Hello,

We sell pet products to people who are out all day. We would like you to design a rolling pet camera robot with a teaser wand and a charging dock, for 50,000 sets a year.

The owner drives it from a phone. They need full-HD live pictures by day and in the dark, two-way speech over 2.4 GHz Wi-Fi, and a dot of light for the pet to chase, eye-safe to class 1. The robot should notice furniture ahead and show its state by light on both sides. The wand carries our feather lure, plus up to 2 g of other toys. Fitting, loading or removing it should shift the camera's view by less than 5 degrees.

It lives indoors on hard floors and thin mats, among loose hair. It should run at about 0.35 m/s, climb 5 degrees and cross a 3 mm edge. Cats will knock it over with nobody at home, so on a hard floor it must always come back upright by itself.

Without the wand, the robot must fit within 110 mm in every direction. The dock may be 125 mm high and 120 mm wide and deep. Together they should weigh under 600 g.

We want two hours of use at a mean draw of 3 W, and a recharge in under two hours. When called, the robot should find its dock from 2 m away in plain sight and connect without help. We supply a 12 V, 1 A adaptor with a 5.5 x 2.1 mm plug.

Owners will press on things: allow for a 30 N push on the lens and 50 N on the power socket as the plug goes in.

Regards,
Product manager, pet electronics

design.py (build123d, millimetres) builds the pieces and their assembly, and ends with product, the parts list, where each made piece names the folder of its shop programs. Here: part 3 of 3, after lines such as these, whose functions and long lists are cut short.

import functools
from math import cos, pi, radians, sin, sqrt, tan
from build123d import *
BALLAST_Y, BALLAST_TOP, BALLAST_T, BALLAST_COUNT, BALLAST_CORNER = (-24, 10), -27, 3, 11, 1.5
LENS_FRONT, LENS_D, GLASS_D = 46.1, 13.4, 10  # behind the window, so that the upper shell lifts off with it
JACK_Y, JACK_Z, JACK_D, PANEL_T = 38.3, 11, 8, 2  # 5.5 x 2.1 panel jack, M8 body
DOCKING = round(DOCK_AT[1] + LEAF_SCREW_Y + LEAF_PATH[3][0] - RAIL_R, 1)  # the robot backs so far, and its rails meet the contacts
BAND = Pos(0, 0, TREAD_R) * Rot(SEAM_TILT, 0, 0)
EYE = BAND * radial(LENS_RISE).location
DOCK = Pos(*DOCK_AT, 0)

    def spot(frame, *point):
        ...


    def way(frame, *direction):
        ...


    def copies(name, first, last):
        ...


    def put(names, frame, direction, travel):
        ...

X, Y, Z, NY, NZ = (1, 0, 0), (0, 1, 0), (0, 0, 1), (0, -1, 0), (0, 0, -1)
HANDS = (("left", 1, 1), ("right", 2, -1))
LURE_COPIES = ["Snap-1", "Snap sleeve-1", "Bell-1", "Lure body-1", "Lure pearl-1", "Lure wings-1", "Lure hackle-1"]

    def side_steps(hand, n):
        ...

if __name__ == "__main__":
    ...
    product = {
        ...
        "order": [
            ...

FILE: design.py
            *[put(name, BAND, Z, 45) for name in copies("Ballast plate", 1, BALLAST_COUNT)],
            put("Battery tray-1", BAND, Z, 40),
            put("Battery-1", BAND, Z, 40),
            put("Battery pad-1", BAND, Z, 20),
            put("Frame-1", BAND, Z, 40),
            put(copies("Screw", 1, 4), BAND, Z, 45),
            put(copies("Ring terminal", 1, 2), BAND, Z, 20),
            put(copies("Screw", 41, 42), BAND, Z, 20),
            *[put([f"{name}-{n}" for name in ("Gearmotor", "Gearmotor shaft", "Gearmotor rotor", "Encoder")], BAND, Z, 25) for n in (1, 2)],
            put(copies("Motor clamp", 1, 2), BAND, Z, 20),
            put(copies("Screw", 5, 8), BAND, Z, 20),
            {"group": "drive board", "steps": [{"put": ["Drive board-1"]}, put(copies("Tact switch", 1, 2) + copies("Docking receiver", 1, 2), BAND, Z, 6)]},
            put("@drive board", BAND, Z, 15),
            put("Homing hood-1", BAND, Z, 15),
            put(copies("Screw", 9, 12), BAND, Z, 15),
            {"group": "optics", "steps": [
                {"put": ["Front bracket-1"]},
                put(["Camera-1", "Lens-1"], EYE, NZ, 32),
                put(copies("Screw", 13, 14), EYE, NZ, 15),
                {"put": ["Sensor board-1"], "path": [way(EYE, 0, 0, 1), way(EYE, 0, -1, 0), way(EYE, 0, 0, 12)]},
                put(copies("Screw", 15, 16), EYE, Z, 15),
                put("Sensor boot-1", EYE, Z, 15),
                {"group": "main board", "steps": [{"put": ["Main board-1"]}, put(["Processor-1", "Card socket-1"], EYE, NZ, 5),
                                                  put("Gap pad-1", EYE, NZ, 5), put("Memory card-1", EYE, NY, 16)]},
                put("@main board", EYE, NZ, 10),
                put("Heat spreader-1", EYE, NZ, 10),
                put(copies("Screw", 17, 20), EYE, NZ, 12)]},
            put("@optics", BAND, Z, 30),
            put(copies("Screw", 21, 22), BAND, Z, 40),
            {"group": "top", "steps": [
                {"put": ["Upper shell-1"]},
                put(["Laser-1", "Speaker-1", "Antenna-1"], BAND, NZ, 60),
                put("Camera window-1", EYE, Z, 15),
                put("Rear window-1", BAND, Y, 12),
                {"put": ["Keypad-1"], "path": [way(BAND, 0, -8, 0), way(BAND, 0, 0, -30)]}]},
            {"put": ["@top"], "path": [way(BAND, 0, 0, 2.4), way(BAND, 0, -2.3, 0), way(BAND, 0, 0, 55)]},
            *[step for hand, n, _ in HANDS for step in side_steps(hand, n)],
            # the stopper is moulded round the wire, not pushed on
            {"group": "wand", "steps": [{"put": ["Wand-1"]}, put("Stopper-1", BAND, NZ, 10)]},
            put("@wand", BAND, Z, 15),
            put(LURE_COPIES, DOCK, NY, 20),
            {"put": ["Clip-1"], "in_place": "opened"},

            {"group": "dock", "steps": [
                {"put": ["Dock base-1"]},
                *[put(name, DOCK, Z, 90) for name in copies("Weight plate", 1, 3)],
                put(copies("Washer head screw", 7, 8), DOCK, Z, 90),
                {"group": "jack", "steps": [{"put": ["Jack-1"]}, put("Jack nut-1", DOCK, NY, 15)]},
                put("@jack", DOCK, Z, 90),
                {"group": "tower", "steps": [
                    {"put": ["Dock body-1"]},
                    *[step for n in (1, 2) for step in (
                        {"group": f"contact {n}", "steps": [{"put": [f"Dock contact-{n}"]}, put(f"Magnet-{n}", DOCK, Y, 10)]},
                        {"put": [f"@contact {n}"], "path": [[0, 9, 0], [0, 0, -65]]})],
                    put(copies("Ring terminal", 3, 4), DOCK, NZ, 70),
                    put(copies("Screw", 37, 38), DOCK, NZ, 70),
                    put("Beacon board-1", DOCK, Z, 15),
                    put("Homing hood-2", DOCK, Z, 15),
                    put(copies("Screw", 39, 40), DOCK, Z, 15)]},
                put("@tower", DOCK, Z, 90),
                put("Dock head-1", DOCK, Z, 40),
                put(copies("Dock screw", 1, 4), DOCK, NZ, 100),
                put(copies("Foot", 1, 4), DOCK, NZ, 5)]},
            put("@dock", DOCK, Y, 60),
        ],
        "show": [
            {"move": {"roll": 200, "dock distance": 200, "lure swing": 18}, "seconds": 1.6},
            {"light": True, "move": {"lure swing": -18, "lure flutter": -10}, "seconds": 0.6},
            {"move": {"roll": 140, "dock distance": 140, "lure swing": 15, "lure flutter": 10}, "seconds": 0.9},
            {"move": {"roll": 220, "dock distance": 220, "lure swing": -15, "lure flutter": -10}, "seconds": 1},
            {"move": {"roll": 0, "dock distance": 0, "lure swing": 0, "lure flutter": 0}, "seconds": 1.7},
            {"move": {"roll": -DOCKING, "dock distance": -DOCKING}, "seconds": 0.6},
        ],
        "spec": {"grams": 525, "volts": 12, "watts": 3, "run_hours": 2,
                 "loads": [{"on": "Lens-1", "newtons": 30, "way": way(EYE, *NZ), "at": spot(EYE, 0, 0, LENS_FRONT)},
                           {"on": "Jack-1", "newtons": 50, "way": NY, "at": spot(DOCK, 0, JACK_Y, JACK_Z)}]},
    }
